**Hand-over note: naval customer, submarine rescue**

The navy needs a tethered submarine rescue vehicle with its own stern launch and recovery frame. It goes aboard a chartered offshore ship when a submarine is down. One set a year. This is a premium job: safety and availability come well before price.

**What it must do**
- Work at 610 m.
- Bring up 16 survivors and two attendants, 1,800 kg in all, passing dry from submarine to cabin.
- Hold survivors at up to 3.5 bar above atmosphere.
- Seat on a flat steel rescue seat, clear to 1,850 mm diameter, with the submarine leaning up to 40 degrees.
- Hold position in a 1 knot current from any side.
- With the tether dead, still rise, full or empty, and keep the cabin's air going for 24 hours.

**Launch and recovery**
- From lift-off to letting go in under four minutes. Recovery must still be possible, slowly, if the main deck power fails.
- The vehicle enters the water at least 3 m clear of the stern, and never swings freely over the deck.
- The deck stands up to 4 m above the water. Let go at least 4 m below the surface.
- A moderate swell must not snatch the lifting gear.
- It must be impossible to drop the vehicle while it hangs.

**Ship and transport**
- Deck space: 15 m forward from the stern edge, 11 m wide. We may weld to the deck.
- The deck takes 5 t/m² spread. The yard can stiffen under points we name.
- The ship gives 440 V three-phase and cooling sea water. The customer's control van gives 3 kV three-phase and optical fibres.
- The vehicle travels separately: at most 9 m long and 2.7 m wide.
- Salt spray, green water on deck, people working round it at night.

## Design

## What 610 m and a rolling deck ask for

Sea pressure at 610 m is 1,025 × 9.81 × 610 = 6.13 MPa. I estimate the vehicle at 21.8 t, so it hangs at 23.6 t with people aboard. A docking frame adds 2.7 t and the launch frame's head 5.1 t: 31.4 t at the tip.

The bow reaches 3.56 m ahead of the lifting point, and the luff axis stands 0.75 m inside the stern edge. For 3 m of clear water the tip must reach 7.3 m behind that axis.

## Four choices that fix the layout

| Choice | Taken | Rejected, and why |
|---|---|---|
| Handling | A-frame, with the vehicle latched in a docking frame under a pivoting head | Crane: on 10 m of rope the load swings with a 6.3 s period, close to the ship's own motion |
| Hull | Cylinder, 1,900 diameter, domed ends | Sphere of the cylinder's 14.8 m³: 3.05 m across, over the 2.7 m limit |
| Leaning seat | Two 22.5° wedges on rotary joints, 0 to 45° | Tilting the vehicle: survivors would cross a cabin leaning 40° |
| Deck power | 225 kW pack, 470 l/min | A 30 kW pump alone: the luff rams take 646 l, so 76 l/min needs 8.5 minutes |

The legs are 10 m from pivot to pivot. They stow 28° forward and swing 80°, to 52° aft, which gives 7.88 m of reach. Legs of 9 m would leave only 2.8 m of clear water.

## A cabin that stands the sea

Four 2 m benches give each survivor 500 mm. The attendants have no bench of their own. They need two folding seats with belts.

The 25 mm shell sees 6.13 × 950 / 25 = 233 MPa. Ring frames stand 1,100 apart. By the usual short-cylinder formula the longer end bays buckle at about 17 MPa. The frames are estimated at 320 MPa, still to be proved. I reckon with 690 MPa for the welded plate.

The skirt's 20 mm shell sees 6.13 × 720 / 20 = 221 MPa when dry. The sea then presses the foot down with about 13.6 MN. A steel ring 50 mm wide carries this at 61 MPa, so the rubber lip only seals.

## Rising without power

Four 400 l bags carry 1.6 t of water, the survivors' weight. They drain into the submarine as people board, which should leave the vehicle about 0.2 t light either way. Dropping three steel weights makes it 0.6 t lighter. They lie on two hangers, and releasing either tips off the whole stack. A cutter frees the umbilical.

## Lifting, swinging and holding

| Motion | Asked | Given |
|---|---|---|
| Luff | 31.4 t at 7.88 m plus 21.2 t at about 3.9 m: 3,240 kNm | Two 360/200 rams at 210 bar on a 1.72 m lever: about 5,000 kNm |
| Head pitch | About 1,580 kNm × sine of the angle off plumb | Two 200/100 rams: 797 kNm pushing, enough for 30°; about 600 pulling, for 22° |
| Hoist | 26.3 t on four rope parts: 65 kN each, 8.3 kNm at a pinion | 20 kNm |
| Drum brake | 31 kNm | 110 kN at 0.5 m: 55 kNm |
| Umbilical reel | 610 m of cable in water: 8 kN | 20 kNm at 1.06 m: 19 kN |
| Propeller | 200 Nm | 63 cc motor at 210 bar: 210 Nm |
| Skirt rings | Mostly seal friction, to be measured | 12 kNm each |

At full reach each luff pin carries about 1,030 kN. Its 160 mm section sees 26 MPa in double shear, and its two bushes 32 MPa. The winch gears are module 16 and 140 wide; at rated torque the tooth force is 139 kN, about 200 MPa at the root.

The winches pull the docking frame's sockets against collars on four guide posts before the A-frame moves. The vehicle then swings with the head, and the pitch rams control that.

Two bolts close under the lift fitting's shoulder. Each carries 116 kN, so friction of 0.15 on two faces holds it with 35 kN. Its cylinder pulls 16 kN at most. Below 53 kN a bolt, 11 t in all, it could still open them, as when the sea bears part of the vehicle. An interlock must keep them shut until the rope gauges show the docking frame's weight alone; it isn't in the model yet.

## Making one a year

At this volume no mould or die pays. Most shapes come from cut plate, sawn sections and turned bar. The large bush seats and the hatches' seal faces are finished after welding.

| Pieces | Material | Process |
|---|---|---|
| Base, legs, head, docking frame | S355 | Plate cut, sections sawn, welded |
| Hull shell, ring frames, hatch necks and seats, skirt | Wear steel 450 HB, to become HY-100 | Cut, shells rolled, welded with preheat |
| Main pins, sheave axles | Stainless 420 | Turned, quenched and tempered |
| Lift fitting | Stainless 316 | Turned |
| Bushes | Phosphor bronze | Turned |
| Winch gears | 42CrMo4 | Turned, hobbed, induction hardened |
| Electronics bottles | Aluminium 6061-T6 | Turned, hard anodised |
| Floats | Foam, of a grade for this depth | Sawn, drilled |

Rams, winch drives, thrusters, rotary joints, domed heads and the power pack are bought.

## Hoses, cables and the tether

Hoses loop at the legs' feet and climb beside or under the ladder rungs. A spring reel in the head pays out the latch hoses. The umbilical runs from a slip ring over an 850 mm radius sheave to the lift fitting. Two pump units on the vehicle each feed six thrusters.

An emergency stop on deck centres the deck valves, sets the brakes and opens the 3 kV supply. Cabin air runs from batteries.

## Building and looking after it

The base is welded to the deck first, then the power pack slides in from forward. The finished vehicle lands on its cradle, the docking frame on the vehicle. Legs and crossbeam are welded flat, bolted at the splices and pinned. Ropes and hoses come last. The main pins and sheave axles have keepers and bolted caps, so the joints can be opened again.

## Check against the brief

| Target | Verdict |
|---|---|
| 610 m | By calculation, but the hull steel must change first; proof test needed |
| 18 people, 1,800 kg | Missed until the small sheaves have grown, the leg splice has its ribs and the attendants have seats. Winches and luff rams carry it; the dry passage needs a folding hatch grip, and is to be tried in a mock-up |
| 3.5 bar in the cabin | Hatch dogs laid out for 4 bar; to be tested |
| 40° seat, 1,850 clear | Met for the seal, 1,680 across: 45°, with the vehicle lying across the slope. The lower joint's drive overhangs the clear circle, above the seat. How high may fittings stand outside that circle? |
| 1 knot from any side | Drag on the vehicle's side and half the tether, about 34 m² × 1.2 × 136 Pa = 5.5 kN, against 16 kN of side thrust, less what two of the four thrusters lose in reverse; to be tested |
| Rise without power | To be tested by weighing and trim |
| 24 hours of air | Batteries: 400 Ah at 4.5 A, about 89 hours; oxygen: 18 × 24 h × 30 l = 13 m³, against some 120 m³ in two bottles; absorbent not yet sized |
| Under four minutes | 114 s luffing and 68 s lowering: about 3 minutes; to be timed |
| Recovery on standby | To be tested: 76 l/min, about a sixth of the speed. The standby pump runs on the ship's 440 V too, so it needs a feed that doesn't fail with the power pack's. Which second switchboard can give 63 A? |
| 3 m clear of the stern | Met: 3.6 m, hanging plumb. A 4° swing on 8 m of fall takes up the spare, so the swing in a swell must be worked out |
| No free swing over the deck | Frame held against its collars, pitch held by the rams; to be tested at sea |
| Let go 4 m down | Met: 4.9 m over the lift fitting |
| Swell | Missed: compensators give 0.75 m, and a moderate swell is 2 to 4 m high. A 4 m ram, over 8 m long when out, has no room on the legs, so each compensator must carry more than its two strands of rope. The travel must be worked out from the stern's motion against the sea, and tested |
| No drop while hanging | Missed until the leg splice has its ribs and the latches their interlock; friction alone holds them only above 11 t |
| Deck space | Met: 13.6 × 9.9 m |
| 5 t/m² | Average met; missed locally |
| Vehicle 9 × 2.7 m | Met: 7.98 × 2.44 m |
| Salt spray, green water, night work | Paint, rails and three floodlights are drawn. Not shown: the standby motor, its starter and the 3 kV box need enclosures rated for heavy seas, and the deck's lighting must be worked out |
| Price | Not costed |

The mass budget is 77 t, plus 3.8 t for the filled power pack. On 22 m² of base that is 3.7 t/m². A first sum of the pieces comes nearer 86 t, which makes 4.1 t/m². At full reach each luff foot presses down with about 470 kN and each ram foot pulls up with about 210 kN, so the yard must stiffen at both and under the cradle.

Weak spots I must still mend:
- At the leg splice the upper box is 150 mm shallower than the leg. The flange's front edge is good for about 380 kNm, against 710 when the pitch rams' valves relieve. It needs ribs.
- The open floor hatch hangs with its grip 100 mm from the trunk's centreline, and the catches narrow the opening to 550 mm. The grip must fold flat, and the mock-up must show that an injured survivor gets past. Its hinge has to be worked out: it must take the hand winch's pull and still turn the dog.
- The small sheaves are only 17 rope diameters across, which shortens rope life. With people on the rope they must grow to 20 diameters, 560 mm, and their brackets with them. That shifts the compensators, the rope gauges and the ropes' dead ends, so it must be laid out together with the new compensators.
- Each pump unit drives about two and a half thrusters at full power. Full side thrust takes two, so what is left for depth and heading must be worked out.
- Wear plate is not a usual pressure-hull grade. Its welds and toughness need qualifying. Shell, ring frames, hatch necks and seats, and skirt must instead be HY-100, like the domed heads: it yields at the 690 MPa I reckon with, but costs more, and its welds need qualifying too.
- The docking frame's guide horns are unbraced and suit contacts of about 0.5 m/s. A 2 to 4 m swell of 10 s moves at 0.6 to 1.3 m/s, so they need braces on rubber springs, which take up the blow.

The model that follows has none of these changes yet. The splice ribs, hull steel, sheaves, compensators, hatch grip, attendants' seats, latch interlock and horn braces all hold up its release.

design.py (build123d, millimetres) builds the pieces and their assembly, and ends with product, the parts list, where each made piece names the folder of its shop programs. Its other words: bodies: what moves as one, the first standing still; joins: how the copies of a body hold; joints: a tree, each at 0 in the pose drawn; stops: copies that meet at the end of a range; loops: pins that close a linkage; couples: gears, screws, belts and cables; followers: pushed along until they touch; cables: drawn only; order: each copy with the way it comes from, and how far; show: about six seconds of the product at work; stands: false if it is held, hung or bolted down; mounted: what a wall, door or bench holds; edge: stands at a table's edge; yearly: how many are made in a year; spec: the ratings, loads, sizes and flows of such a product; drives: what moves each axis; tools: tool points with their payload; fills: oil, gas, sand, potting or vacuum in a vessel, not drawn; tolerances: datums, sizes and fits that matter, by piece. Part 1 of 9:

FILE: design.py
"""Tethered submarine rescue vehicle in its stern launch and recovery frame, stowed on its cradle.

z is up from the ship's deck, x to starboard, y forward; the origin lies under the luff axis.
"""

from functools import cache
from math import acos, asin, atan2, cos, degrees, dist, hypot, pi, radians, sin, tan

from build123d import *


PORT, STARBOARD = SIDES = BOTH = (-1, 1)
RIGHT, LEFT, FORE, AFT, UP, DOWN = (1, 0, 0), (-1, 0, 0), (0, 1, 0), (0, -1, 0), (0, 0, 1), (0, 0, -1)


def box(w, h, wall):
    return {"type": "box", "w": w, "h": h, "wall": wall, "r": 2 * wall}


def tube(d, wall):
    return {"type": "tube", "d": d, "wall": wall}


def bar(w, h, r=0):
    return {"type": "rect", "w": w, "h": h, "r": r}


def rod(d):
    return {"type": "round", "d": d}


# ---- Screws (ISO 273 clearance holes, ISO 261 coarse pitches) and fits
CLEAR = {3: 3.4, 6: 6.6, 8: 9, 12: 13.5, 16: 17.5, 20: 22, 24: 26}
PITCH = {3: 0.5, 4: 0.7, 6: 1, 8: 1.25, 12: 1.75, 16: 2, 20: 2.5, 24: 3}
NIPPLE, UNION = 16, 27
PORT_PITCH, NIPPLE_TAP = {NIPPLE: 1.5, 20: 1.5, UNION: 2}, 10  # DIN 3404 grease nipples, ISO 9974 ports and ISO 261 fine pitches
HEX_HEAD = {12: (18, 7.5), 16: (24, 10), 20: (30, 12.5), 24: (36, 15)}  # across flats, height
PIN_PLAY, END_PLAY, SPLINE_PLAY, PRESS, WELD_GAP = 0.2, 0.5, 0.1, 0.08, 0.15
ROOT_GAP = 1.5  # round the stiffeners in the box sections
SKIM = 0.5
MAIN_PIN, MAIN_HEAD, MAIN_CAP, MAIN_HEAD_T = 160, 260, 210, 20
BUSH_D, BUSH_L, BUSH_FLANGE, BUSH_FLANGE_T = 190, 100, 240, 4
BOSS_D, EYE_W, LUG_T, SIDE_GAP = 280, 260, 50, 5
PIVOT_GAP = 10  # each eye floats 6 either way in its fork, for the spans of the weldments
LUG_X = EYE_W / 2 + PIVOT_GAP + LUG_T / 2
FORK_GRIP = 2 * LUG_X + LUG_T
AXLE, AXLE_HEAD, AXLE_HEAD_T = 80, 150, 12
KEEPER = {MAIN_PIN: (20, 107), AXLE: (12, 58)}  # size and radius of the bolt through a pin's head that keeps it from turning
SHEAVE_W, FORK_PLAY, CHEEK_T = 89, 1, 20
CHEEK_X = SHEAVE_W / 2 + FORK_PLAY + CHEEK_T / 2
AXLE_GRIP = 2 * CHEEK_X + CHEEK_T

# ---- Main axes
LEG_X, PIVOT_Z, LEAN, BOOM = 2450, 870, 28, 10000
LUFF, HOIST_UP, HOIST_DOWN, DIVE = 80, 250, 12000, 3000
FRAME = Pos(0, 0, PIVOT_Z) * Rot(-LEAN, 0, 0)  # on the A-frame, z runs up the legs and y toward their forward face
LIFT_Y, HEAD_Z = BOOM * sin(radians(LEAN)), PIVOT_Z + BOOM * cos(radians(LEAN))
LIFT = Pos(0, LIFT_Y, 0)  # head, docking frame, vehicle and cradle are centred on the lift line

# ---- Base
BASE_H, BASE_AFT, SILL_L = 450, -560, 5000
PAD, PAD_PITCH = (350, 150, 30), 720
BEAM_L, BEAM_H, BEAM_FLANGE, BEAM_T, BEAM_BEND = 2380, BASE_H - PAD[2], 150, 10, 25
BEAM_X, OVAL, OVAL_PITCH = (1220, 3740), (400, 200), 720
SILL, SILL_X = box(620, BASE_H, 12), 2480
KEEL, KEEL_X, TIE_L = box(250, BASE_H, 8), 1125, 2000
SILL_IN, SILL_OUT = SILL_X - SILL["w"] / 2, SILL_X + SILL["w"] / 2
CRADLE_Y = (LIFT_Y - 1850, LIFT_Y + 1850)
RAM_FOOT_Y = 7750
SEAT, SEAT_T, FOOT_T = (1060, 1000), 40, 40
FOOT_BOLTS = [(i * x, j * y) for x, rows in ((460, (290, 420)), (240, (280, 350, 420))) for y in rows for i in BOTH for j in BOTH]  # preloaded to 247 kN on blasted faces
FOOT_Z = BASE_H + SEAT_T + FOOT_T
PEDESTAL_R, PEDESTAL_W, HOUSING_D, HOUSING_L = 200, 840, 330, 195
PEDESTAL_Y = (0, RAM_FOOT_Y)

# ---- Cradle, walkway and stair
WALK_Z, WALK_X, WALK_AFT, WALK_L, GRATING_T = 2160, 1860, -500, 4950, 5
BEARER, EDGE_BEAM, JOIST = box(240, 200, 8), box(80, 180, 5), box(80, 100, 5)
END_BEAM = {"type": "channel", "w": 180, "h": 75, "wall": 10}
CRADLE_POST, WALK_POST, WALK_POST_X, WALK_POST_Y = box(240, 240, 10), box(130, 130, 6), 1170, (-120, 600, 8600)
BEARER_Z, BEARER_OUT = WALK_Z - BEARER["h"], KEEL_X + BEARER["w"] / 2
CRADLE_BRACE, BRACE_RUN, WALK_BRACE = tube(140, 6), 1800, tube(60, 4)
CHOCK, CHOCK_H, CHOCK_PAD_T = box(240, 400, 10), 200, 25
RAIL, RAIL_Z, RAIL_W, RAIL_BEND = tube(48, 3), 3130, 2360, 100
SOCKET, SOCKET_Z, SOCKET_L = box(75, 75, 13), 1880, 250
SIDE_RAIL_Y = (850, 3750, 6650)
GATE_Y, GATE_Z, GATE_STOP_T = WALK_AFT - END_BEAM["h"] - SOCKET["h"] / 2, 1780, 10
WALK_FORE, END_RAIL_W, END_RAIL_X, END_RAIL_Y = WALK_AFT + 2 * WALK_L, 1400, 900, 8650
STAIR_Y, STAIR_W, STAIR_RUN, STRINGER, TREADS, STAIR_RAILS = 9000, 700, 1900, bar(220, 12), 9, ((1000, 1700), (550, 1300))
RISE, GOING, TREAD_W, TREAD_LIP = (WALK_Z + GRATING_T) / (TREADS + 1), 205, 230, 50
BRIDGE_W, BRIDGE_LAP, STEP_Y, STEPS = 600, 30, 8230, 4  # the well is decked under the bow hatch, and steps lead up to its sill
# A short rail closes the side at the stair head. Two more flank the steps, and chains from them bar both side walks and the well while the vehicle is away
SHORT_RAIL_W, KNEE_Z = 600, 2650
PUMP_X, STARTER_X, MANIFOLD_X, PUMP_Y, PUMP_SKID = -180, -830, 700, 500, (TIE_L, 500, 15)

# ---- Power pack, in the forward bay of the base
FORE_TIE_Y, POWER_TIE_Y = 9200, (7430, 8315)
TRAY, TRAY_RIM, TRAY_AT = (1640, 2500, 10), (30, 100), (40, 7880, BASE_H)  # the skid is a drip tray; what stands in it is placed from its middle
MAIN_MOTOR_X, MAIN_MOTOR_Y, SHAFT_H, MAIN_MOTOR_FEET = 450, POWER_TIE_Y[1] - TRAY_AT[1], 315, (630, 120, 508)  # IEC frame 315 L
MAIN_MOTOR_R, MAIN_BELL_FACE, MAIN_COWL, TERMINAL_BOX, TERMINAL_Y = 300, 770, -730, (320, 360, 300), -150
MAIN_PUMP_R, MAIN_PUMP_L, PUMP_INLET, PUMP_DRAIN, NOZZLE_L = 130, 450, 360, 90, 50
TANK, TANK_WALL, TANK_X, TANK_Y, OIL_LITRES = (800, 1800, 1050), 5, -380, -250, 1200
COOLER_D, COOLER_L, COOLER_Y, COOLER_Z, COOLER_PORT_X, FILTER_D, FILTER_BOWL, FILTER_Y = 220, 900, -720, 150, 250, 160, 600, -290
MAIN_STARTER, MAIN_STARTER_Y = (800, 350, 1200), 970
PRESSURE_LINE, RETURN_LINE, MAIN_SUCTION, STANDBY_SUCTION, DRAIN_LINE = 70, 76, 120, 60, 32  # bores 50, 63, 100, 50 and 25
MANIFOLD_PORT_X, STANDBY_PORTS = 100, [(0, 200), (-200, 400)]  # under the manifold; suction and drain in the tank's aft wall

# ---- Legs, measured along and across the A-frame
LEG, LEG_Y = box(500, 900, 16), 50
LEG_OUT, LEG_IN, LEG_BACK, LEG_FRONT = LEG_X + LEG["w"] / 2, LEG_X - LEG["w"] / 2, LEG_Y - LEG["h"] / 2, LEG_Y + LEG["h"] / 2
HEEL, HEEL_T, LEG_L, WEB_T = 620, 40, 3885, 20
SHIN = HEEL + HEEL_T
THIGH = SHIN + LEG_L + WEB_T
SPLICE, SPLICE_T, SPLICE_LIP = THIGH + LEG_L, 40, 100
SPLICE_BOLTS = [(x, y) for x in (-300, 300) for y in (-420, -140, 140, 420)] + [(x, y) for x in (-130, 130) for y in (-500, 500)]
KNEE = SPLICE + 2 * SPLICE_T
CROSSBEAM, CROSSBEAM_UNDER, KNEE_X = box(750, 560, 16), 10320, 1900
CROSSBEAM_Y, CROSSBEAM_TOP = LEG_BACK + CROSSBEAM["w"] / 2, CROSSBEAM_UNDER + CROSSBEAM["h"]
HAUNCH, SHOULDER, SHOULDER_X = 10100, 10730, 2380
KNEE_W = CROSSBEAM["w"] - 2 * WEB_T
LEG_HOLE, CROSSBEAM_HOLE, DRAIN_HOLE = ((0, -150, 130), (0, 150, 130)), 350, 60  # in the diaphragms and stiffeners
RUNG, RUNG_W, RUNG_OUT, RUNG_BEND = rod(22), 340, 140, 45
RUNG_Z = [1850 + 380 * k for k in range(17)] + [8850 + 380 * k for k in range(3)]
STRIP, STRIP_Z, STRIP_L = bar(40, 10), 1430, 3270  # they keep the rungs' welds off the leg itself
JUNCTION, JUNCTION_Z = (370, 430, 190), 1000
JUNCTION_SCREWS = [(x, z) for x in (-130, 130) for z in (-240, 240)]
RAM_LUG, RAM_DOUBLER = (780, 2370), (470, 1400, 30)  # the doubler carries the lugs' load to the leg's corners
LUFF_RAM = {"bore": 360, "rod": 200, "tube": 420, "base": 480, "barrel": 4050, "stroke": 3250}  # bore and stroke

# ---- Lift winches, compensators and ropes on the legs
ROPE, LARGE_SHEAVE, SMALL_SHEAVE = 28, 325, 240  # pitch radii
DRUM_X, DRUM_Z, DRUM_R, DRUM_BARREL, DRUM_Y, DRUM_L, DRUM_T, PACK_R = 3330, 2350, 520, tube(762, 20), -160, 500, 20, 470
TRACK_R, TRACK_STOCK = PACK_R + 2, 2.5  # the brake track's inner edge, and what is faced off each side of a flange after welding
BARREL_Y, BARREL_L = DRUM_Y + TRACK_STOCK, DRUM_L - 2 * TRACK_STOCK
MODULE, WHEEL_TEETH, PINION_TEETH, GEAR_W, BACKLASH = 16, 68, 18, 140, 1.4
WHEEL_WEB, WHEEL_RIM_R, WHEEL_FILLET = 50, 478, 10
WHEEL_Y, WHEEL_BOLT_R = DRUM_Y + DRUM_L + DRUM_T, 440
HUB_D, HUB_L, HUB_Y = 250, 705, DRUM_Y - 40
STAND_T, CASE_W, CASE_T, CASE_X, CASE_FOOT, CASE_TOP, CASE_TOP_X, CASE_R = 30, 230, 10, 2830, 1980, 3150, 3020, 190
AFT_STAND_Y, FORE_STAND_Y = HUB_Y - SIDE_GAP - STAND_T / 2, HUB_Y + HUB_L + SIDE_GAP + STAND_T / 2  # the stands are welded on with a spacer between them
CASE_BACK, STAND_RIB_W = AFT_STAND_Y - STAND_T / 2 - CASE_W, 100
STAND_DOUBLER_AT = (335, 2600)
WINCH_SKEW = 6  # each winch faces its compensator's sheave, so that the rope's fleet angle stays under 2 degrees
SKEW = Pos(0, 0, CASE_TOP) * Rot(-WINCH_SKEW, 0, 0) * Pos(0, 0, -CASE_TOP)
WINCH = FRAME * SKEW
MESH, MESH_ANGLE = MODULE * (WHEEL_TEETH + PINION_TEETH) / 2, 28
PINION_X, PINION_Z = DRUM_X - MESH * sin(radians(MESH_ANGLE)), DRUM_Z - MESH * cos(radians(MESH_ANGLE))
MOTOR_Y, MOTOR_SPLINE, MOTOR_BOLT_R, PINION_W = WHEEL_Y - 60, (92, 102, 14), 108, GEAR_W + 10  # ISO 14 spline 10 x 92 x 102
MOTOR_FOOT, MOTOR_NOSE_R, MOTOR_RIB = (-260, 160), 140, (300, 250, 80)  # the bracket's ends and nose, from the pinion; a rib's height, foot and tip
NIP_GUARD_R, NIP_GUARD_W, NIP_GUARD_BEND = 190, 200, 150
BRAKE_W, BRAKE_L, BRAKE_GAP, BRAKE_BOLTS = 460, 170, 1.5, [(575, v) for v in (-190, -110, 110, 190)]
ROPE_WALK = 250  # how far the rope's lead moves along the drum over the whole hoist
CORNER_X = 2790
LINE_X = CORNER_X + LARGE_SHEAVE
SHELF_Z, STEADY_Z, TURN_Z, GAUGE_Z, COMP_Z = 3900, 5000, 6400, 6800, 8100
COMP = {"bore": 150, "rod": 100, "tube": 180, "barrel": 2080, "in": 600, "out": 150}  # bore and stroke
COMP_Y, SHELF_T, CHEEK_REACH, CHEEK_W, BRACKET_T = 260, 30, 300, 360, 40
COMP_TILT = 3  # each compensator leans, with its shelf, along the pull of its two strands, and so stands clear of them
TILT = Pos(0, COMP_Y, SHELF_Z) * Rot(-COMP_TILT, 0, 0) * Pos(0, -COMP_Y, -SHELF_Z)
RACK = FRAME * TILT
ACCUMULATORS, ACCUMULATOR_H = [(3310, -85), (3370, 230)], 830
LEG_STIFFENER_Z, KNEE_SLOT = (1600, 1895, 3395), 2 * LARGE_SHEAVE + 100
VALVE_AT, GAUGE_Y = (3020, -90), -200
TURN_GUSSET_H, TURN_TIE_W, LEG_FLAT = 450, 200, LEG["h"] - 2 * LEG["r"]
LEG_LAMP_Z, LAMP_BRIDGE, LAMP_BRIDGE_W, LAMP_BRIDGE_H, LAMP_BRIDGE_BEND = 7360, bar(10, 80), 250, 80, 25
PADEYE_Z, BEAM_BLOCK, BEAM_PIPE_Z, BEAM_PIPE_OUT, CLEAT_X = SHOULDER - 160, (220, 240, 90), CROSSBEAM_UNDER + 160, 40, (300, 500)
LEG_PADEYE_Z, KNEE_PIPE_Z, KNEE_CLEAT_X = 6800, CROSSBEAM_UNDER + 220, (1800, 2250)

# ---- Head, measured from the lift line and the deck
TOWER_X, TOWER_W, TOWER_D, TOWER_L, TOWER_FACE_T, STEM = 1000, 340, 400, 1500, 30, box(160, 400, 20)  # 230 MPa in the stems when the swing rams' valves relieve
HEAD_LUG_X = TOWER_W / 2 + PIVOT_GAP + LUG_T / 2
HEAD_GRIP = 2 * HEAD_LUG_X + LUG_T
ROPE_GUIDE, ROPE_GUIDE_Y = box(260, 560, 8), 50
TRUNNION, TRUNNION_D, TRUNNION_IN, TRUNNION_R, TRUNNION_HEAD = (-1200, 10280), 100, 70, 130, 160
TRUNNION_BUSH, TRUNNION_FLANGE, TRUNNION_FLANGE_T, GREASE_HOLE, NIPPLE_RISE = 120, 138, 5, 6, 30  # 60 MPa on the bronze at 210 bar
SWING_EYE, SWING_LUG_L, PITCH_TRIM = (-395, HEAD_Z - 790), 1000, 3
SWING_RAM = {"bore": 200, "rod": 100, "neck": 80, "tube": 230, "barrel": 2100, "stroke": 1250}  # bore and stroke
HEAD_SHEAVE_X = 1820
FALL_X, TOWER_OUT, TOWER_IN = HEAD_SHEAVE_X - LARGE_SHEAVE, TOWER_X + TOWER_W / 2, TOWER_X - TOWER_W / 2
ANCHOR_BOX, ANCHOR_Z, ANCHOR_H = box(520, 620, 12), 8470, 330
NODE, NODE_AT, NODE_H, X_BRACE, X_TOP, X_FOOT, X_Y = box(140, 140, 10), (-650, 8830), 360, tube(89, 5), 9300, 8300, -90
TOP_TIE_Y, TOP_TIE_Z, TIE_SLEEVE_D, TIE_SLEEVE_L = -130, 9480, 110, 120
PLATFORM_Z, SIDE_GIRDER, GIRDER_X, CROSS_GIRDER, LIGHT_GIRDER = 7450, box(360, 200, 12), 1060, box(400, 200, 12), box(120, 200, 6)
POST, POST_X, POST_Y, POST_FOOT, STAY, STAY_Z = box(130, 130, 12.5), 1140, 1000, 6080, tube(70, 4), 6560
STAGE, STAGE_W, STAGE_AFT, STAGE_PLATE_L, STAGE_RIB = box(100, 120, 5), 2750, -2750, 1200, bar(8, 120)
UMBILICAL, TREAD_R, TREAD, RIM_R, RIM_T = 45, 850, bar(20, 180), 900, 15
BIG_SHEAVE = (TREAD_R + UMBILICAL / 2, 8720)
SHEAVE_POST, SHEAVE_LUG_H, HANGER = box(80, 300, 8), 200, box(50, 50, 4)
BELL_D, BELL_THROAT, BELL_H, BELL_BOLT_R, GUARD, GUARD_R, GUARD_Z = 380, 140, 240, 160, bar(50, 50), 500, 6960
FLARE_STEP, FLARE_LEAD = BELL_H / 2, 10  # bellmouth and fairlead are stacks of rings no deeper than the boring bar reaches
FACE_BOSS_D, FACE_BOSS_T, TOWER_BOSS_Z, STRUT_BOSS_Z, SWING_RIB_X = 130, 12, (8300, 9550), 5650, 130
SERVICE_LINE, SERVICE_R, SERVICE_W, SERVICE_X, SERVICE_POST_X, SERVICE_AXIS = 32, 320, 170, 390, 620, 200

# ---- Docking frame
DOCK_TOP, DOCK_BEAM, DOCK_POST, DOCK_STRUT = 6180, box(200, 200, 8), box(200, 600, 10), box(140, 140, 6)
DOCK_SOCKET, DOCK_SOCKET_L, DOCK_SOCKET_TOP = box(180, 180, 20), 300, DOCK_TOP + 20
DOCK_SILL, DOCK_SILL_Z, DOCK_SILL_L = box(200, 160, 10), 5000, 3600
LATCH_BEAM, LATCH_BEAM_Y, LATCH_Z = box(160, 160, 16), 220, 5560
LATCH_BOLT, LATCH_TIP, LATCH_L, LATCH_STROKE = bar(159, 278), 85, 340, 70
LATCH_COVER_X, LATCH_RAM_X = 340, 700
LATCH_SCREWS = [(side * LATCH_COVER_X + u, way * LATCH_BEAM_Y) for side in SIDES for u in (-100, 100) for way in BOTH]
LATCH_TOP = LATCH_Z + LATCH_BEAM["h"]
DOCK_SHEAVE_Z, BUFFER_Y, HORN, HORN_Y, HORN_BEND, CLASP_R = 5900, 1650, tube(101.6, 20), 850, 600, 85
MAST, MAST_X = box(240, 160, 6), 750
BUFFER_D, STRUT_Y, YOKE_LAP, YOKE_DEPTH = 160, 780, 400, 320
LATCH_RAM, FAIRLEAD_D = {"bore": 40, "rod": 28, "thread": 20}, (310, 360, 450)

# ---- Vehicle, measured from the lift line and the deck
HULL_Z, HULL_R, HULL_T, HEAD_T, COURSE, COURSES = 3725, 950, 25, 30, 1100, 5
HULL_END, HEAD_DEPTH, HEAD_KNUCKLE, HEAD_FLANGE = COURSE * COURSES / 2, 475, 330, 50
RING_DEPTH, RING_T = 130, 30  # 320 MPa at 610 m with the hull 0.5% out of round
NECK, NECK_L, BOW_NECK_L, SEAT_R, HATCH_SEAT_T = tube(711, 30), 240, 170, 620, 50 - SKIM
HATCH_Z, BOW_HATCH_Y = 2620, HULL_END + 600
HATCH_R, HATCH_T, DOME_R, DOME_T, DOME_ANGLE = 360, 30 - SKIM, 600, 20, 31
GROOVE_R, GROOVE_W, GROOVE_DEPTH, HATCH_SEAL_H = 338, 14, 9, 10  # free, the lips stand 3 out of the groove; 4 bar in the cabin lift the hatch 1.3
HINGE_X, KNUCKLE_D, KNUCKLE_L, HINGE_PIN, HINGE_T = 410, 60, 120, 30, 20
HINGE_Z, HATCH_STOP = HATCH_T + KNUCKLE_D / 2, bar(60, 30)
DOG_T, DOG_L, DOG_W, DOG_BORE = 50, 630, 300, 50  # it holds a cabin at 4 bar over the air outside
DOG_KEY, KEY_SEAT, KEY_TOP, DOG_THREAD, DOG_PITCH, DOG_NUT = (14, 9, 32), 19.5, 28.8, 48, 3, (75, 38)  # DIN 6885 key and ISO 8673 nut
CATCH_T, CATCH_IN, CATCH_BACK, CATCH_FLAT, CATCH_LEAD, CATCH_RAMP = 30, 275, 45, 30, 75, 4  # the ramp rises 5.2, the free seal holds the dog 3.3 off
DOG_TIP_R, DOG_STOP, DOG_STOP_L, SHIM_T = 20, rod(20), 40, 3
DETENT, DETENT_L, BALL_D, BALL_STROKE, BALL_PRESSED, BALL_SEAT = 16, 24, 10, 3.5, 0.3, 7
STAY_LEVER, STAY_Y, STAY_ARM_T, PLUNGER, PLUNGER_L, PLUNGER_PIN, PLUNGER_TRAVEL, STAY_HOLE = 130, 115, 12, 20, 33, 12, 12, 14
DOG_Z = -HATCH_SEAT_T - CATCH_T - DOG_T / 2
SPINDLE, SPINDLE_HEAD, GLAND_D, GLAND_TOP, HANDLE_D, HANDLE_L = 60, 90, 110, 140, 20, 500
# The trunk flares until its wall, the upper joint's cushion and the wedge's shell stand in one line: 220 MPa in the shell, dry at 610 m
TRUNK, TRUNK_L, TRUNK_FLARE, FLANGE_T = tube(1200, 25), 360, 18, 40 - SKIM
TRUNK_PORTS, TRUNK_PORT_UP = (90, 330, 210), 40  # one in each plate, for the dewatering pump, the vent and the camera
PORT_BOSS_D, PORT_BOSS_OUT, SKIRT_EYE_X, SKIRT_EYE_Y, SKIRT_EYE_Z = 50, 15, -530, 100, HATCH_Z - TRUNK_L + BEAM_T / 2
SEA_PUMP_Y, SEA_PUMP_Z, SEA_PUMP_L = 1400, -1100, 420  # from the hull's axis
WEDGE, SKIRT_R, SKIRT_T, SKIRT_H, SLEW_H, SLEW_STEP = 22.5, 720, 20, 400, 130, 30  # wedge angle
UPPER_SLEW, LOWER_SLEW, SLEW_BOLTS, SLEW_LEDGE = (650, 732, 812), (670, 787, 869), 12, 40  # bore, split and rim radii
MATING_R, MATING_T, MATING_H, MATING_BOLTS = 760, 40, 45, 24  # for the flat rescue seat round a submarine's escape hatch
LAND, LAND_T, SEAL_FOOT, SEAL_SQUEEZE, SEAL_CLAMP_W, SEAL_CLAMP_T = (680, 730), 30 - SKIM, 10, 1.5, 46, 8
FRAME_BAR, FRAME_X, FRAME_Z, STERN, BOW = box(60, 60, 5), 1170, 1095, -4395, 3205
FRAME_IN, FRAME_UNDER, FRAME_TOP = FRAME_X - FRAME_BAR["w"] / 2, FRAME_Z - FRAME_BAR["h"] / 2, HULL_Z + FRAME_Z + FRAME_BAR["h"] / 2
FRAME_FOOT, END_Y = 2 * HULL_Z - FRAME_TOP, STERN + FRAME_BAR["h"] / 2
INNER_STATION, OUTER_STATION, OUTRIGGER_T, POD = 1650, 2700, 12, (930, 830)
TIER_Z, INNER_POST_X, INNER_POST_Y, INNER_POST_TOP = (3280, 3980), 430, STERN + 350, 5300
SKID, DECK_L, DECK_T = box(140, 200, 5), 1200, 8
STRONGBACK, STRONGBACK_Z, SADDLE_T, FITTING_DOUBLER = box(300, 200, 16), 4750, 30, (300, 600, 30)
FITTING_D, FITTING_NECK, FITTING_BORE, FITTING_HEAD = 260, 160, 70, 80
TERMINATION_L, TERMINATION_T, TERMINATION_R, FLOOD_D, FLOOD_AT = 520, 20, 60, 16, 120
SIDE_FOAM, SIDE_FOAM_L, FOAM_RAIL, SIDE_FOAM_Y = bar(210, 760, 50), 980, bar(35, 80), (-2175, -1080, 0, 1080, 2175)
TOP_FOAM, TOP_FOAM_L, FOAM_SHELF, TOP_FOAM_Y = bar(1100, 380, 55), 1800, bar(400, 20), (-3150, -1230, 1280)
SIDE_FOAM_BOLT, TOP_FOAM_BOLT, FOAM_HOLE, FOAM_SINK_D, FOAM_SINK = 300, 600, 24, 52, 30
WASHER_D, WASHER_T = 50, 3  # ISO 7093, for M16
# The vehicle dives with 1.6 t of water in four bags, and drains it into the submarine as sixteen survivors board, so it is 0.2 t light
# either way and rises without power. The trim weights set it level, and dropping them makes it 0.6 t lighter still
BALLAST, BALLAST_Y, TRIM_WEIGHT, TRIM_WEIGHTS = bar(300, 50), 2250, (1200, 480, 50), 3
TRIM_BOLT, HANGER_D, HANGER_LEDGE_D, HANGER_LEDGE_T, TRIM_PLAY = TRIM_WEIGHT[0] / 2, 60, 120, 15, 20  # the play lets the stack tip
WEIGHT_PAD_D, WEIGHT_PAD_T, WEIGHT_PAD_Y = 60, 25, 100
DUCT_R, DUCT_BORE, DUCT_L, DUCT_FOOT, DUCT_FOOT_Z, DUCT_BOLT, DUCT_OUT = 290, 250, 280, 300, 150, 50, 40
MOUNT, MOUNT_END, MOUNT_BEND, MOUNT_LEG = bar(20, 160), 230, 50, 100
CANT, CANT_RISE, CANT_SET = 45, 7, 50  # the vertical thrusters lean, and blow out between the top rail and the side floats
AXIAL_Z, LATERAL_Y, BOW_LATERAL_Y, VERTICAL_Y = (2955, 4370), STERN + 420, 2900, 2175
BOTTLE_D, BOTTLE_L, BOTTLE_HOLE, POD_D, POD_BOLT_R = 300, 3640, 318, 410, 180
BENCH_Y, BENCH_L, BENCH_X, BENCH_W, BENCH_Z, FLOOR_Z, BENCH_T, BENCH_LIP = 1600, 2000, 490, 350, -330, -720, 4, 80
BAG_T, BAG_BOLTS = 40, [(-600, 0), (600, 0)]
CAN_D, CAN_BORE, CAN_H, CAN_FLOOR, LID_T, SPIGOT_L, CAN_X, CAN_Z = 200, 160, 140, 40, 25, 20, 200, 4400
LID_SCREW_R, CAN_BOLT, BOARD_D, BOARD_T, BOARD_HOLE_R, STANDOFF, CONNECTOR_D = 90, 50, 140, 1.6, 62, 30, 20
PANEL_T, PENETRATOR_D, PENETRATOR_T, UNION_R = 10, 200, 45, 62
CABIN_BRACKET, CABIN_GEAR_Z = (480, 100, 15), 490  # the winch's crank passes the ring frame with 70 for a hand
CABIN_PAD_R, CABIN_PAD_ANGLE = 850, 35  # lamps, intercom and atmosphere monitor on the ring frames, off the crown
ANODE, ANODE_STRAP, ANODE_Y = (250, 80, 35), (400, 30, 4), (-2400, -1200, 1200)

# ---- Umbilical winch
# It stands so high that the umbilical passes over the walkway's rails when the A-frame is outboard.
REEL_Y, REEL_Z, REEL_CORE, REEL_R, REEL_L, REEL_T, REEL_PACK = 11600, 1900, 810, 1100, 1200, 15, 1040
REEL_HUB_L, REEL_SHAFT, REEL_SPLINE, REEL_STAND_X, REEL_BOLT_R = 120, 140, (112, 125, 18), 700, 210  # ISO 14 spline 10 x 112 x 125
REEL_SKID, REEL_SKID_L, WIND_AT, WIND_TRAVEL = box(250, 600, 10), 2400, (-1220, 1000), 575
REEL_BEARING_L, REEL_BORE, ROTOR_D, ROTOR_THREAD, CORE_SLOT, CORE_SLOT_X = 240, 48, 60, 40, (300, 70), 520
WIND_LEAD, QUADRANT_AT, ROLLER_D, ROLLER_L, ROLLER_ANGLES = 290, (520, 1060), 70, 70, range(10, 60, 12)
CONTACTOR_AT = (1020, REEL_Y + 1000, REEL_SKID["h"] + PUMP_SKID[2])


# ======== Places


def toward(at, way, across=None):
    """The piece's z along way, its x along across."""
    return Location(Plane(origin=at, x_dir=across, z_dir=way))


def on_x(x, y, z, side=1):
    """A plate square to x: its sketch lies along (side * y, z)."""
    return toward((x, y, z), (side, 0, 0), (0, side, 0))


def on_y(x, y, z, side=1):
    """A plate square to y: its sketch lies along (side * x, z)."""
    return toward((x, y, z), (0, -side, 0), (side, 0, 0))


def on_z(x, y, z, side=1):
    """A plate square to z: its sketch lies along (side * x, y)."""
    return toward((x, y, z), (0, 0, side), (side, 0, 0))


def polar(r, angle):
    return r * cos(radians(angle)), r * sin(radians(angle))


def circle_of(r, count, first=0):
    return [polar(r, first + 360 * k / count) for k in range(count)]


def point(place, x=0, y=0, z=0):
    return tuple(round(v, 3) for v in (place * Pos(x, y, z)).position)


def heading(place, x=0, y=0, z=1):
    return tuple(round(v, 6) for v in (place * Pos(x, y, z)).position - place.position)


def over(place, grip):
    """The far end of a pin whose head lies at place."""
    return place * Pos(0, 0, -grip - END_PLAY) * Rot(180, 0, 0)


def between(a, b, face_a, face_b):
    """A brace from a to b that lies flat on two faces: its place, its length and its two mitres."""
    way = (Vector(b) - Vector(a)).normalized()
    normals = [Vector(n) * (1 if Vector(n).dot(way) > 0 else -1) for n in (face_a, face_b)]
    across = (normals[0] - way * normals[0].dot(way)).normalized()
    return toward(a, way, across), dist(a, b), *(-degrees(atan2(n.dot(across), n.dot(way))) for n in normals)


# ======== Features that many pieces share


def outline(*corners):
    """A face through corners, counter-clockwise: (u, v) is sharp, (u, v, r) an arc about that centre."""
    discs = [(Vector(c[0], c[1]), c[2] if len(c) > 2 else 0) for c in corners]
    sides = []
    for (p, r), (q, s) in zip(discs, discs[1:] + discs[:1]):
        normal = Vector(*polar(1, degrees(atan2((q - p).Y, (q - p).X) - acos((r - s) / (q - p).length))))
        sides.append((p + normal * r, q + normal * s, s))
    with BuildSketch() as face:
        with BuildLine():
            for (a, b, radius), following in zip(sides, sides[1:] + sides[:1]):
                Line(a, b)
                if radius:
                    TangentArc(b, following[0], tangent=b - a)
        make_face()
    return face.sketch


def rectangle(w, h, r=0, u=0, v=0):
    return outline(*[(u + i * (w / 2 - r), v + j * (h / 2 - r), r) for i, j in ((-1, -1), (1, -1), (1, 1), (-1, 1))])


def disc(d, u=0, v=0):
    with BuildSketch() as face:
        with Locations((u, v)):
            Circle(d / 2)
    return face.sketch


def holes(d, centres):
    return [disc(d, u, v) for u, v in centres]


def half_disc(r):
    with BuildSketch() as face:
        Circle(r)
        Rectangle(2 * r, r, align=(Align.CENTER, Align.MIN), mode=Mode.INTERSECT)
    return face.sketch


def plate(face, thickness, *openings):
    """A flat plate about z = 0, less its holes and windows."""
    with BuildPart() as part:
        with BuildSketch(Plane.XY.offset(-thickness / 2)):
            add(face)
            for opening in openings:
                add(opening, mode=Mode.SUBTRACT)
        extrude(amount=thickness)
    return part.part


def beside_bore(d):
    return circle_of(d / 2 + 13, 2)


def pin_bore(d):
    """A bore and the two holes that hold the plate for boring, which the pin's head covers"""
    return [disc(d), *holes(CLEAR[6], beside_bore(d))]


def keeper_at(d, way=-1):
    return 0, way * KEEPER[d][1]


def kept_bore(d, way=-1):
    """A pin's bore with the tapped hole for its keeper."""
    return [*pin_bore(d), disc(KEEPER[d][0], *keeper_at(d, way))]


def lug(width, reach, r, thickness, bore):
    """A lug with its pin at the origin and its foot reach below."""
    return plate(outline((-width / 2, -reach), (width / 2, -reach), (0, 0, r)), thickness, *kept_bore(bore))


def profile(section):
    """The cross-section of a stock bar, tube or channel."""
    with BuildSketch() as face:
        if "d" in section:
            Circle(section["d"] / 2)
            if "wall" in section:
                Circle(section["d"] / 2 - section["wall"], mode=Mode.SUBTRACT)
        elif section["type"] == "channel":
            w, h, wall = section["w"], section["h"], section["wall"]
            add(rectangle(w, h, v=h / 2))
            add(rectangle(w - 2 * wall, h, v=h / 2 + wall), mode=Mode.SUBTRACT)
        else:
            add(rectangle(section["w"], section["h"], section["r"]))
            if wall := section.get("wall"):
                add(rectangle(section["w"] - 2 * wall, section["h"] - 2 * wall, section["r"] - wall), mode=Mode.SUBTRACT)
    return face.sketch


def stiffener(section, thickness, opening):
    """A plate that is welded across the inside of a box section, behind what stands on its wall. It slides in on one wall, with a root gap to the others."""
    w, h = (section[size] - 2 * section["wall"] for size in "wh")
    return plate(rectangle(w - 2 * ROOT_GAP, h - ROOT_GAP, section["r"] - section["wall"], v=-ROOT_GAP / 2), thickness, opening)


def sawn(section, length, start=0, end=0, drilled=()):
    """A length of stock along z with its two mitres; drilled: (place on the face, diameter, depth) of each hole."""
    spare = section.get("w", section.get("d")) * bool(start or end)
    with BuildPart() as part:
        with BuildSketch(Plane.XY.offset(-spare)):
            add(profile(section))
        extrude(amount=length + 2 * spare)
        if spare:
            split(bisect_by=Plane(origin=(0, 0, 0), z_dir=(-tan(radians(start)), 0, 1)), keep=Keep.TOP)
            split(bisect_by=Plane(origin=(0, 0, length), z_dir=(-tan(radians(end)), 0, 1)), keep=Keep.BOTTOM)
        for place, d, depth in drilled:
            with Locations(place):
                Hole(d / 2, depth)
    return part.part


def bent(section, path, radius):
    """Rod or tube bent through the corners of path."""
    with BuildPart() as part:
        with BuildLine() as line:
            FilletPolyline(*path, radius=radius)
        with BuildSketch(Plane(origin=path[0], z_dir=Vector(path[1]) - Vector(path[0]))):
            add(profile(section))
        sweep(path=line.wire())
    return part.part


def turned(*corners):
    """A body of revolution about z through (radius, z) corners."""
    with BuildPart() as part:
        with BuildSketch(Plane.XZ):
            Polygon(*corners, align=None)
        revolve(axis=Axis.Z)
    return part.part


def ring(inner, outer, length, edge=1):
    """A turned sleeve from z = 0, with its four edges chamfered."""
    a, b = inner / 2, outer / 2
    return turned((a + edge, 0), (b - edge, 0), (b, edge), (b, length - edge), (b - edge, length), (a + edge, length), (a, length - edge), (a, edge))


def tapped(size, depth):
    """What a tap and its drill take out, from z = 0 down."""
    core, bottom = (size - PITCH[size]) / 2, depth + 3 * PITCH[size]
    return turned((0, 0), (0, -bottom - core * tan(radians(20))), (core, -bottom), (core, -depth), (size / 2, -depth), (size / 2, 0))


def headed_pin(d, grip, head, head_t, screw=0):
    """A pin with its head on z = 0, a lead-in at its tail and a thread there for the cap's screw."""
    r, tail, edge = (d - PIN_PLAY) / 2, -grip - END_PLAY, min(2, d / 30)
    with BuildPart() as part:
        add(turned((0, tail), (r - edge, tail), (r, tail + edge), (r, 0), (head / 2, 0), (head / 2, head_t - edge), (head / 2 - edge, head_t), (0, head_t)))
        if screw:
            with Locations(over(Pos(), grip)):
                add(tapped(screw, 2 * screw), mode=Mode.SUBTRACT)
    return part.part


def pin_blank(d, grip):
    return headed_pin(d, grip, MAIN_HEAD, MAIN_HEAD_T, 24) if d == MAIN_PIN else headed_pin(d, grip, AXLE_HEAD, AXLE_HEAD_T, 16)


def kept_pin(d, grip):
    with BuildPart() as part:
        add(pin_blank(d, grip))
        with Locations(keeper_at(d)):
            Hole(CLEAR[KEEPER[d][0]] / 2)
    return part.part


def rolled(r, thickness, angle, length):
    """A plate rolled about z to the outer radius r, evenly to both sides of +x."""
    with BuildPart() as part:
        with BuildSketch(Plane.XZ.rotated((0, 0, -angle / 2))):
            add(rectangle(thickness, length, u=r - thickness / 2))
        revolve(axis=Axis.Z, revolution_arc=angle)
    return part.part


def pierced(shell, radius, opening):
    """A rolled plate with an opening. The cut runs square to the plate, so each point of it lies on a ray from the axis."""
    with BuildPart() as part:
        add(shell)
        for r in (radius - 180, radius + 150):
            with BuildSketch(Plane.YZ.offset(r)):
                rim = [(r * tan(radians(angle)), z) for angle, z in opening]
                make_face(Edge.make_spline(rim, periodic=True, parameters=list(range(len(rim) + 1))))
        loft(ruled=True, mode=Mode.SUBTRACT)
    return part.part


def tooth_gap(teeth):
    """The room between two involute teeth of 20 degrees, about +x, with the root that the hob's round corners roll out."""
    pitch, angle, width, corner = MODULE * teeth / 2, radians(20), (pi * MODULE + BACKLASH) / 4, 0.2 * MODULE
    base, depth, high = pitch * cos(angle), 1.25 * MODULE - corner, pitch + 1.2 * MODULE
    land = width - depth * tan(angle) - corner / cos(angle)
    involute = lambda r: tan(acos(base / r)) - acos(base / r)
    rolled = lambda a: Vector(pitch - depth - corner * cos(a), depth * tan(a) + corner * sin(a)).rotate(Axis.Z, degrees((land - depth * tan(a)) / pitch))
    side = [rolled(radians(a)) for a in (0, 30, 50, 62, 70)]
    start = side[-1].length
    side += [Vector(polar(r, degrees(width / pitch - involute(pitch) + involute(r)))) for r in (start + (high - start) * (k / 6) ** 1.5 for k in range(1, 7))]
    with BuildSketch() as gap:
        with BuildLine() as line:
            for k in range(0, len(side) - 1, 2):
                ThreePointArc(*side[k : k + 3])
            mirror(line.edges(), Plane.XZ)
            ThreePointArc(side[0], (side[0].length, 0), (side[0].X, -side[0].Y))
            Line(side[-1], (side[-1].X, -side[-1].Y))
        make_face()
    return gap.sketch


def gear(teeth):
    """The outline of a spur gear, with a tooth on +x."""
    gap = tooth_gap(teeth)
    with BuildSketch() as face:
        Circle(MODULE * (teeth + 2) / 2)
        with PolarLocations(0, teeth, start_angle=180 / teeth):
            add(gap, mode=Mode.SUBTRACT)
    return face.sketch


def spline_corners(minor, major, width, play=0):
    """The corners of a straight-sided spline of ten teeth; a shaft has play all round."""
    half = width / 2 - play
    tooth = [(d / 2 - play, way) for d, way in ((minor, -1), (major, -1), (major, 1), (minor, 1))]
    return [polar(r, 36 * k + way * degrees(asin(half / r))) for k in range(10) for r, way in tooth]


def splined(spline, play=0):
    return outline(*spline_corners(*spline, play))


def grease_way(depth):
    """What drill and tap take out for a grease nipple, from z = 0 down."""
    core = (NIPPLE - PORT_PITCH[NIPPLE]) / 2
    return turned((0, 0), (0, -depth - core * tan(radians(31))), (core, -depth), (core, -NIPPLE_TAP), (NIPPLE / 2, -NIPPLE_TAP), (NIPPLE / 2, 0))


def band(path, radius, thickness, width):
    """Flat bar bent the easy way through the corners of path, about z = 0."""
    with BuildPart() as part:
        with BuildSketch(Plane.XY.offset(-width / 2)):
            with BuildLine():
                FilletPolyline(*path, radius=radius)
            trace(line_width=thickness)
        extrude(amount=width)
    return part.part


def footed(body, size, centres, depth):
    """A bought unit that stands on z = 0, with tapped holes in its foot."""
    with BuildPart() as part:
        add(body)
        with Locations(*centres):
            Hole(size / 2, depth)
    return part.part


ON_FLOOR = (Align.CENTER, Align.CENTER, Align.MIN)


def block(w, d, h, r):
    with BuildPart() as part:
        Box(w, d, h, align=ON_FLOOR)
        fillet(part.edges().filter_by(Axis.Z), r)
        chamfer(part.edges().group_by(Axis.Z)[-1], r / 3)
    return part.part


# ======== Standard fasteners


@cache
def make_bolt(size, length):
    """ISO 4017."""
    flats, head = HEX_HEAD[size]
    with BuildPart() as part:
        with BuildSketch():
            RegularPolygon(flats / 2, 6, major_radius=False)
        extrude(amount=head)
        Cylinder(size / 2, length, align=(Align.CENTER, Align.CENTER, Align.MAX))
    return part.part


@cache
def make_cap_screw(size, length):
    """ISO 4762."""
    head, key = {3: (5.5, 2.5), 6: (10, 5), 8: (13, 6), 12: (18, 10), 16: (24, 14), 20: (30, 17)}[size]
    with BuildPart() as part:
        Cylinder(head / 2, size, align=ON_FLOOR)
        Cylinder(size / 2, length, align=(Align.CENTER, Align.CENTER, Align.MAX))
        with BuildSketch(Plane.XY.offset(size)):
            RegularPolygon(key / 2, 6, major_radius=False)
        extrude(amount=-size / 2, mode=Mode.SUBTRACT)
    return part.part


def hex_nut(size, flats, height):
    with BuildPart() as part:
        with BuildSketch():
            RegularPolygon(flats / 2, 6, major_radius=False)
            Circle(size / 2, mode=Mode.SUBTRACT)
        extrude(amount=height)
    return part.part


@cache
def make_splice_nut():
    """ISO 4032 M24."""
    return hex_nut(24, HEX_HEAD[24][0], 21.5)


@cache
def make_float_washer():
    return plate(disc(WASHER_D), WASHER_T, disc(17))


@cache
def make_grease_nipple():
    """DIN 3404, with a button head."""
    with BuildPart() as part:
        with BuildSketch():
            RegularPolygon(8.5, 6, major_radius=False)
        extrude(amount=4)
        add(turned((0, -7), (NIPPLE / 2, -7), (NIPPLE / 2, 4), (5, 4), (5, 8), (8, 8), (8, 10.5), (0, 11)))
    return part.part


# ======== Pins, bushes and sheaves that the joints share


@cache
def make_luff_pin():
    return kept_pin(MAIN_PIN, FORK_GRIP + 2 * HOUSING_L)


@cache
def make_fork_pin():
    return kept_pin(MAIN_PIN, FORK_GRIP)


@cache
def make_head_pin():
    return kept_pin(MAIN_PIN, HEAD_GRIP)


@cache
def make_pin_cap():
    return ring(CLEAR[24], MAIN_CAP, MAIN_HEAD_T)


@cache
def make_axle():
    return kept_pin(AXLE, AXLE_GRIP)


@cache
def make_axle_cap():
    return ring(CLEAR[16], AXLE_HEAD, AXLE_HEAD_T)

@cache
def make_main_bush():
    bore, seat = MAIN_PIN / 2, (BUSH_D + PRESS) / 2
    return turned((bore + 1, -BUSH_L), (seat - 1, -BUSH_L), (seat, 1 - BUSH_L), (seat, 0), (BUSH_FLANGE / 2, 0), (BUSH_FLANGE / 2, BUSH_FLANGE_T), (bore + 1, BUSH_FLANGE_T), (bore, BUSH_FLANGE_T - 1), (bore, 1 - BUSH_L))


@cache
def make_thrust_washer():
    """Takes up a sheave's float in its fork."""
    return ring(MAIN_PIN + 1, BUSH_FLANGE, PIVOT_GAP - BUSH_FLANGE_T - FORK_PLAY)


def bush_housing(d, length, stock=0):
    """A boss about z = 0 with a seat for a bush at each end and a grease room between; stock is left in the seats until it is welded in."""
    seat, shoulder = BUSH_D / 2 - stock, length / 2 - BUSH_L - 2
    half = [(BUSH_D / 2 - 10, shoulder), (seat, shoulder), (seat, length / 2 - 1 - stock), (BUSH_D / 2 + 1, length / 2), (d / 2 - 1, length / 2), (d / 2, length / 2 - 1)]
    return turned(*half, *[(r, -z) for r, z in reversed(half)])


BOSS_NIPPLE = toward((0, BOSS_D / 2, 0), FORE)


def greased_boss(length):
    with BuildPart() as part:
        add(bush_housing(BOSS_D, length))
        with Locations(BOSS_NIPPLE):
            add(grease_way((BOSS_D - MAIN_PIN) / 2), mode=Mode.SUBTRACT)
    return part.part


@cache
def make_eye_boss():
    return greased_boss(EYE_W)


@cache
def make_sheave(pitch):
    """A cast nylon rope sheave with its bronze bush."""
    floor = pitch - ROPE / 2 - 1
    half = [(AXLE / 2, SHEAVE_W / 2), (75, SHEAVE_W / 2), (85, 22), (floor - 45, 22), (floor - 25, 40), (pitch + 25, 40), (pitch + 25, 28), (floor + 6, 14), (floor, 6)]
    return turned(*half, *[(r, -z) for r, z in reversed(half)])


@cache
def make_sheave_cheek():
    return lug(CHEEK_W, CHEEK_REACH, 100, CHEEK_T, AXLE)


# ======== Base


@cache
def make_deck_pad():
    return plate(rectangle(*PAD[:2]), PAD[2])


def folded_channel(length, width, flange, thickness, radius):
    """A channel from the brake: its web on z = 0, its length along x, both flanges toward +z."""
    with BuildPart() as part:
        with BuildSketch(Plane.YZ.offset(-length / 2)):
            for wall, mode in ((0, Mode.ADD), (thickness, Mode.SUBTRACT)):
                corner = width / 2 - thickness - radius
                add(outline((-corner, thickness + radius, thickness + radius - wall), (corner, thickness + radius, thickness + radius - wall), (width / 2 - wall, flange), (wall - width / 2, flange)), mode=mode)
        extrude(amount=length)
    return part.part


@cache
def make_base_beam():
    with BuildPart() as part:
        add(folded_channel(BEAM_L, BEAM_H, BEAM_FLANGE, BEAM_T, BEAM_BEND))
        with BuildSketch():
            with GridLocations(OVAL_PITCH, 0, 3, 1):
                SlotOverall(*OVAL)
        extrude(amount=BEAM_T, mode=Mode.SUBTRACT)
    return part.part


@cache
def make_beam_end():
    return plate(rectangle(BEAM_FLANGE, BEAM_H), BEAM_T)


@cache
def make_beam_stiffener():
    half = BEAM_H / 2 - BEAM_T
    edge = [(BEAM_T, BEAM_BEND - half), (BEAM_T + BEAM_BEND, -half), (BEAM_FLANGE - BEAM_T, -half)]
    return plate(outline(*edge, *[(u, -v) for u, v in reversed(edge)]), BEAM_T)


@cache
def make_sill():
    return sawn(SILL, SILL_L)


@cache
def make_keel_beam():
    return sawn(KEEL, SILL_L)


@cache
def make_long_tie():
    return sawn(KEEL, TIE_L)


@cache
def make_short_tie():
    return sawn(KEEL, SILL_IN - KEEL_X - KEEL["w"] / 2)


@cache
def make_pedestal_seat():
    return plate(rectangle(*SEAT, 20), SEAT_T, *holes(24, FOOT_BOLTS))


@cache
def make_pedestal_foot():
    return plate(rectangle(*SEAT, 20), FOOT_T, *holes(CLEAR[24], FOOT_BOLTS))


@cache
def make_pedestal_cheek():
    return lug(PEDESTAL_W, PIVOT_Z - FOOT_Z, PEDESTAL_R, LUG_T, MAIN_PIN)


def pedestal_housing_blank(stock=0):
    """Stock is left in the bore until both housings of a pedestal are welded on."""
    bore, rim = MAIN_PIN / 2, HOUSING_D / 2
    end = [(bore - stock, 2 + stock), (bore + 2, 0), (rim - 2, 0), (rim, 2)]
    return turned(*end, *[(r, HOUSING_L - z) for r, z in reversed(end)])


@cache
def make_pedestal_housing():
    with BuildPart() as part:
        add(pedestal_housing_blank())
        with Locations((*keeper_at(MAIN_PIN), HOUSING_L)):
            add(tapped(KEEPER[MAIN_PIN][0], 40), mode=Mode.SUBTRACT)
    return part.part


@cache
def make_pedestal_rib():
    height = PIVOT_Z - FOOT_Z + 140
    return plate(outline((0, 0), (SEAT[0] / 2 - FORK_GRIP / 2 - 10, 0), (HOUSING_L, 220), (HOUSING_L, height), (0, height)), WEB_T, *holes(32, [(u, height - 70) for u in (45, 100, 155)]))


# ======== Cradle, walkway and stair


def cradle_brace(side, y, way):
    return between((side * KEEL_X, y + way * BRACE_RUN, BASE_H), (side * KEEL_X, y + way * CRADLE_POST["h"] / 2, BEARER_Z - 150), UP, FORE)


def walk_brace(side, y):
    return between((side * (WALK_POST_X + WALK_POST["w"] / 2), y, 1500), (side * (WALK_X - 180), y, WALK_Z - JOIST["h"]), RIGHT, UP)


def stringer(y):
    return between((-WALK_X - STAIR_RUN, y, 0), (-WALK_X, y, WALK_Z - 170), UP, RIGHT)


STAIR_SLOPE = (WALK_Z - 170) / STAIR_RUN


def rail_path(width, foot):
    return [(-width / 2, 0, 0), (-width / 2, 0, RAIL_Z - foot), (width / 2, 0, RAIL_Z - foot), (width / 2, 0, 0)]


RAIL_PATH, GATE_PATH, END_RAIL_PATH = rail_path(RAIL_W, SOCKET_Z), rail_path(RAIL_W, GATE_Z), rail_path(END_RAIL_W, SOCKET_Z)
SHORT_RAIL_PATH = rail_path(SHORT_RAIL_W, WALK_Z + GRATING_T)


def stair_path(height, run):
    return [(u, 0, u * STAIR_SLOPE + v) for u, v in ((-run / 2, -100), (-run / 2, height), (run / 2, height), (run / 2, -100))]


@cache
def make_cradle_post():
    return sawn(CRADLE_POST, BEARER_Z - BASE_H)


@cache
def make_walkway_post():
    return sawn(WALK_POST, BEARER_Z - BASE_H)


@cache
def make_cradle_brace():
    return sawn(CRADLE_BRACE, *cradle_brace(1, 0, 1)[1:])


@cache
def make_bearer():
    return sawn(BEARER, WALK_L)


@cache
def make_joist():
    return sawn(JOIST, WALK_X - EDGE_BEAM["w"] - BEARER_OUT)


@cache
def make_walkway_brace():
    return sawn(WALK_BRACE, *walk_brace(1, 0)[1:])


@cache
def make_edge_beam():
    return sawn(EDGE_BEAM, WALK_L)


@cache
def make_end_beam():
    return sawn(END_BEAM, 2 * WALK_X)


def floor_plate(w, length):
    """Walkway plate with a row of drain slots."""
    return plate(rectangle(w, length), GRATING_T, *[outline((-w / 4, v, 10), (w / 4, v, 10)) for v in (length * k / 7 for k in range(-3, 4))])


@cache
def make_walkway_plate():
    return floor_plate(WALK_X - BEARER_OUT + 30, WALK_L / 2)


@cache
def make_bridge_plate():
    return floor_plate(BRIDGE_W, 2 * BEARER_OUT - 70)


@cache
def make_well_joist():
    return sawn(JOIST, 2 * KEEL_X - BEARER["w"])


@cache
def make_step_side():
    back, nose, run, top = -TREAD_W / 2, TREAD_W / 2 + 25, (STEPS - 1) * GOING, STEPS * RISE + 25
    return plate(outline((back, 0), (nose + run, 0), (nose + run, RISE + 25), (nose, top), (back, top)), BEAM_T, disc(300, 130, 260))


@cache
def make_chock():
    return sawn(CHOCK, CHOCK_H)


@cache
def make_chock_cap():
    return plate(rectangle(CHOCK["w"], CHOCK["h"], CHOCK["r"]), FRAME_FOOT - SKID["h"] - CHOCK_PAD_T - CHOCK_H - WALK_Z)


@cache
def make_chock_pad():
    return plate(rectangle(CHOCK["w"] - 20, CHOCK["h"] - 20, CHOCK["r"]), CHOCK_PAD_T)


@cache
def make_rail_socket():
    return sawn(SOCKET, SOCKET_L)


@cache
def make_gate_stop():
    return plate(disc(SOCKET["w"]), GATE_STOP_T, disc(RAIL["d"] + WELD_GAP))


@cache
def make_gate_socket():
    """The stern rail slides down in two of these to let the vehicle pass; a screw in each clamps it."""
    return sawn(SOCKET, SOCKET_L, drilled=[(toward((0, -SOCKET["h"] / 2, SOCKET_L / 2), AFT), 12, SOCKET["wall"] + 1)])


@cache
def make_rail():
    return bent(RAIL, RAIL_PATH, RAIL_BEND)


@cache
def make_gate_rail():
    return bent(RAIL, GATE_PATH, RAIL_BEND)


@cache
def make_end_rail():
    return bent(RAIL, END_RAIL_PATH, RAIL_BEND)


@cache
def make_short_rail():
    return bent(RAIL, SHORT_RAIL_PATH, RAIL_BEND)


@cache
def make_socket_web():
    return plate(rectangle(END_BEAM["h"] - END_BEAM["wall"], END_BEAM["w"] - 2 * END_BEAM["wall"]), WEB_T)


@cache
def make_stair_stringer():
    return sawn(STRINGER, *stringer(0)[1:])


@cache
def make_stair_tread():
    """Folded down at nose and back, with two rows of drain holes."""
    with BuildPart() as part:
        add(folded_channel(STAIR_W, TREAD_W, TREAD_LIP, GRATING_T, 2 * GRATING_T))
        with GridLocations(100, 120, 6, 2):
            Hole(10)
    return part.part


@cache
def make_stair_rail():
    return bent(RAIL, stair_path(*STAIR_RAILS[0]), RAIL_BEND)


@cache
def make_stair_knee_rail():
    return bent(RAIL, stair_path(*STAIR_RAILS[1]), RAIL_BEND)


PUMP_BOLTS, STARTER_BOLTS, VALVE_BOLTS = [(-200, 0), (200, 0)], [(-90, 0), (90, 0)], [(0, -80), (0, 80)]
SKID_BOLTS = [(x + u, v) for x, bolts in ((PUMP_X, PUMP_BOLTS), (STARTER_X, STARTER_BOLTS), (MANIFOLD_X, VALVE_BOLTS)) for u, v in bolts]
PUMP_Z = BASE_H + PUMP_SKID[2]


@cache
def make_pump_skid():
    ports = holes(100, [(MANIFOLD_X + way * MANIFOLD_PORT_X, 0) for way in BOTH])  # for the power pack's lines
    return plate(rectangle(PUMP_SKID[0] + 80, PUMP_SKID[1], 20), PUMP_SKID[2], *holes(CLEAR[16], SKID_BOLTS), *ports)


PUMP_AXIS, BELL_FACE, BELL_SCREWS = toward((0, 0, 330), RIGHT, FORE), 290, circle_of(120, 2)
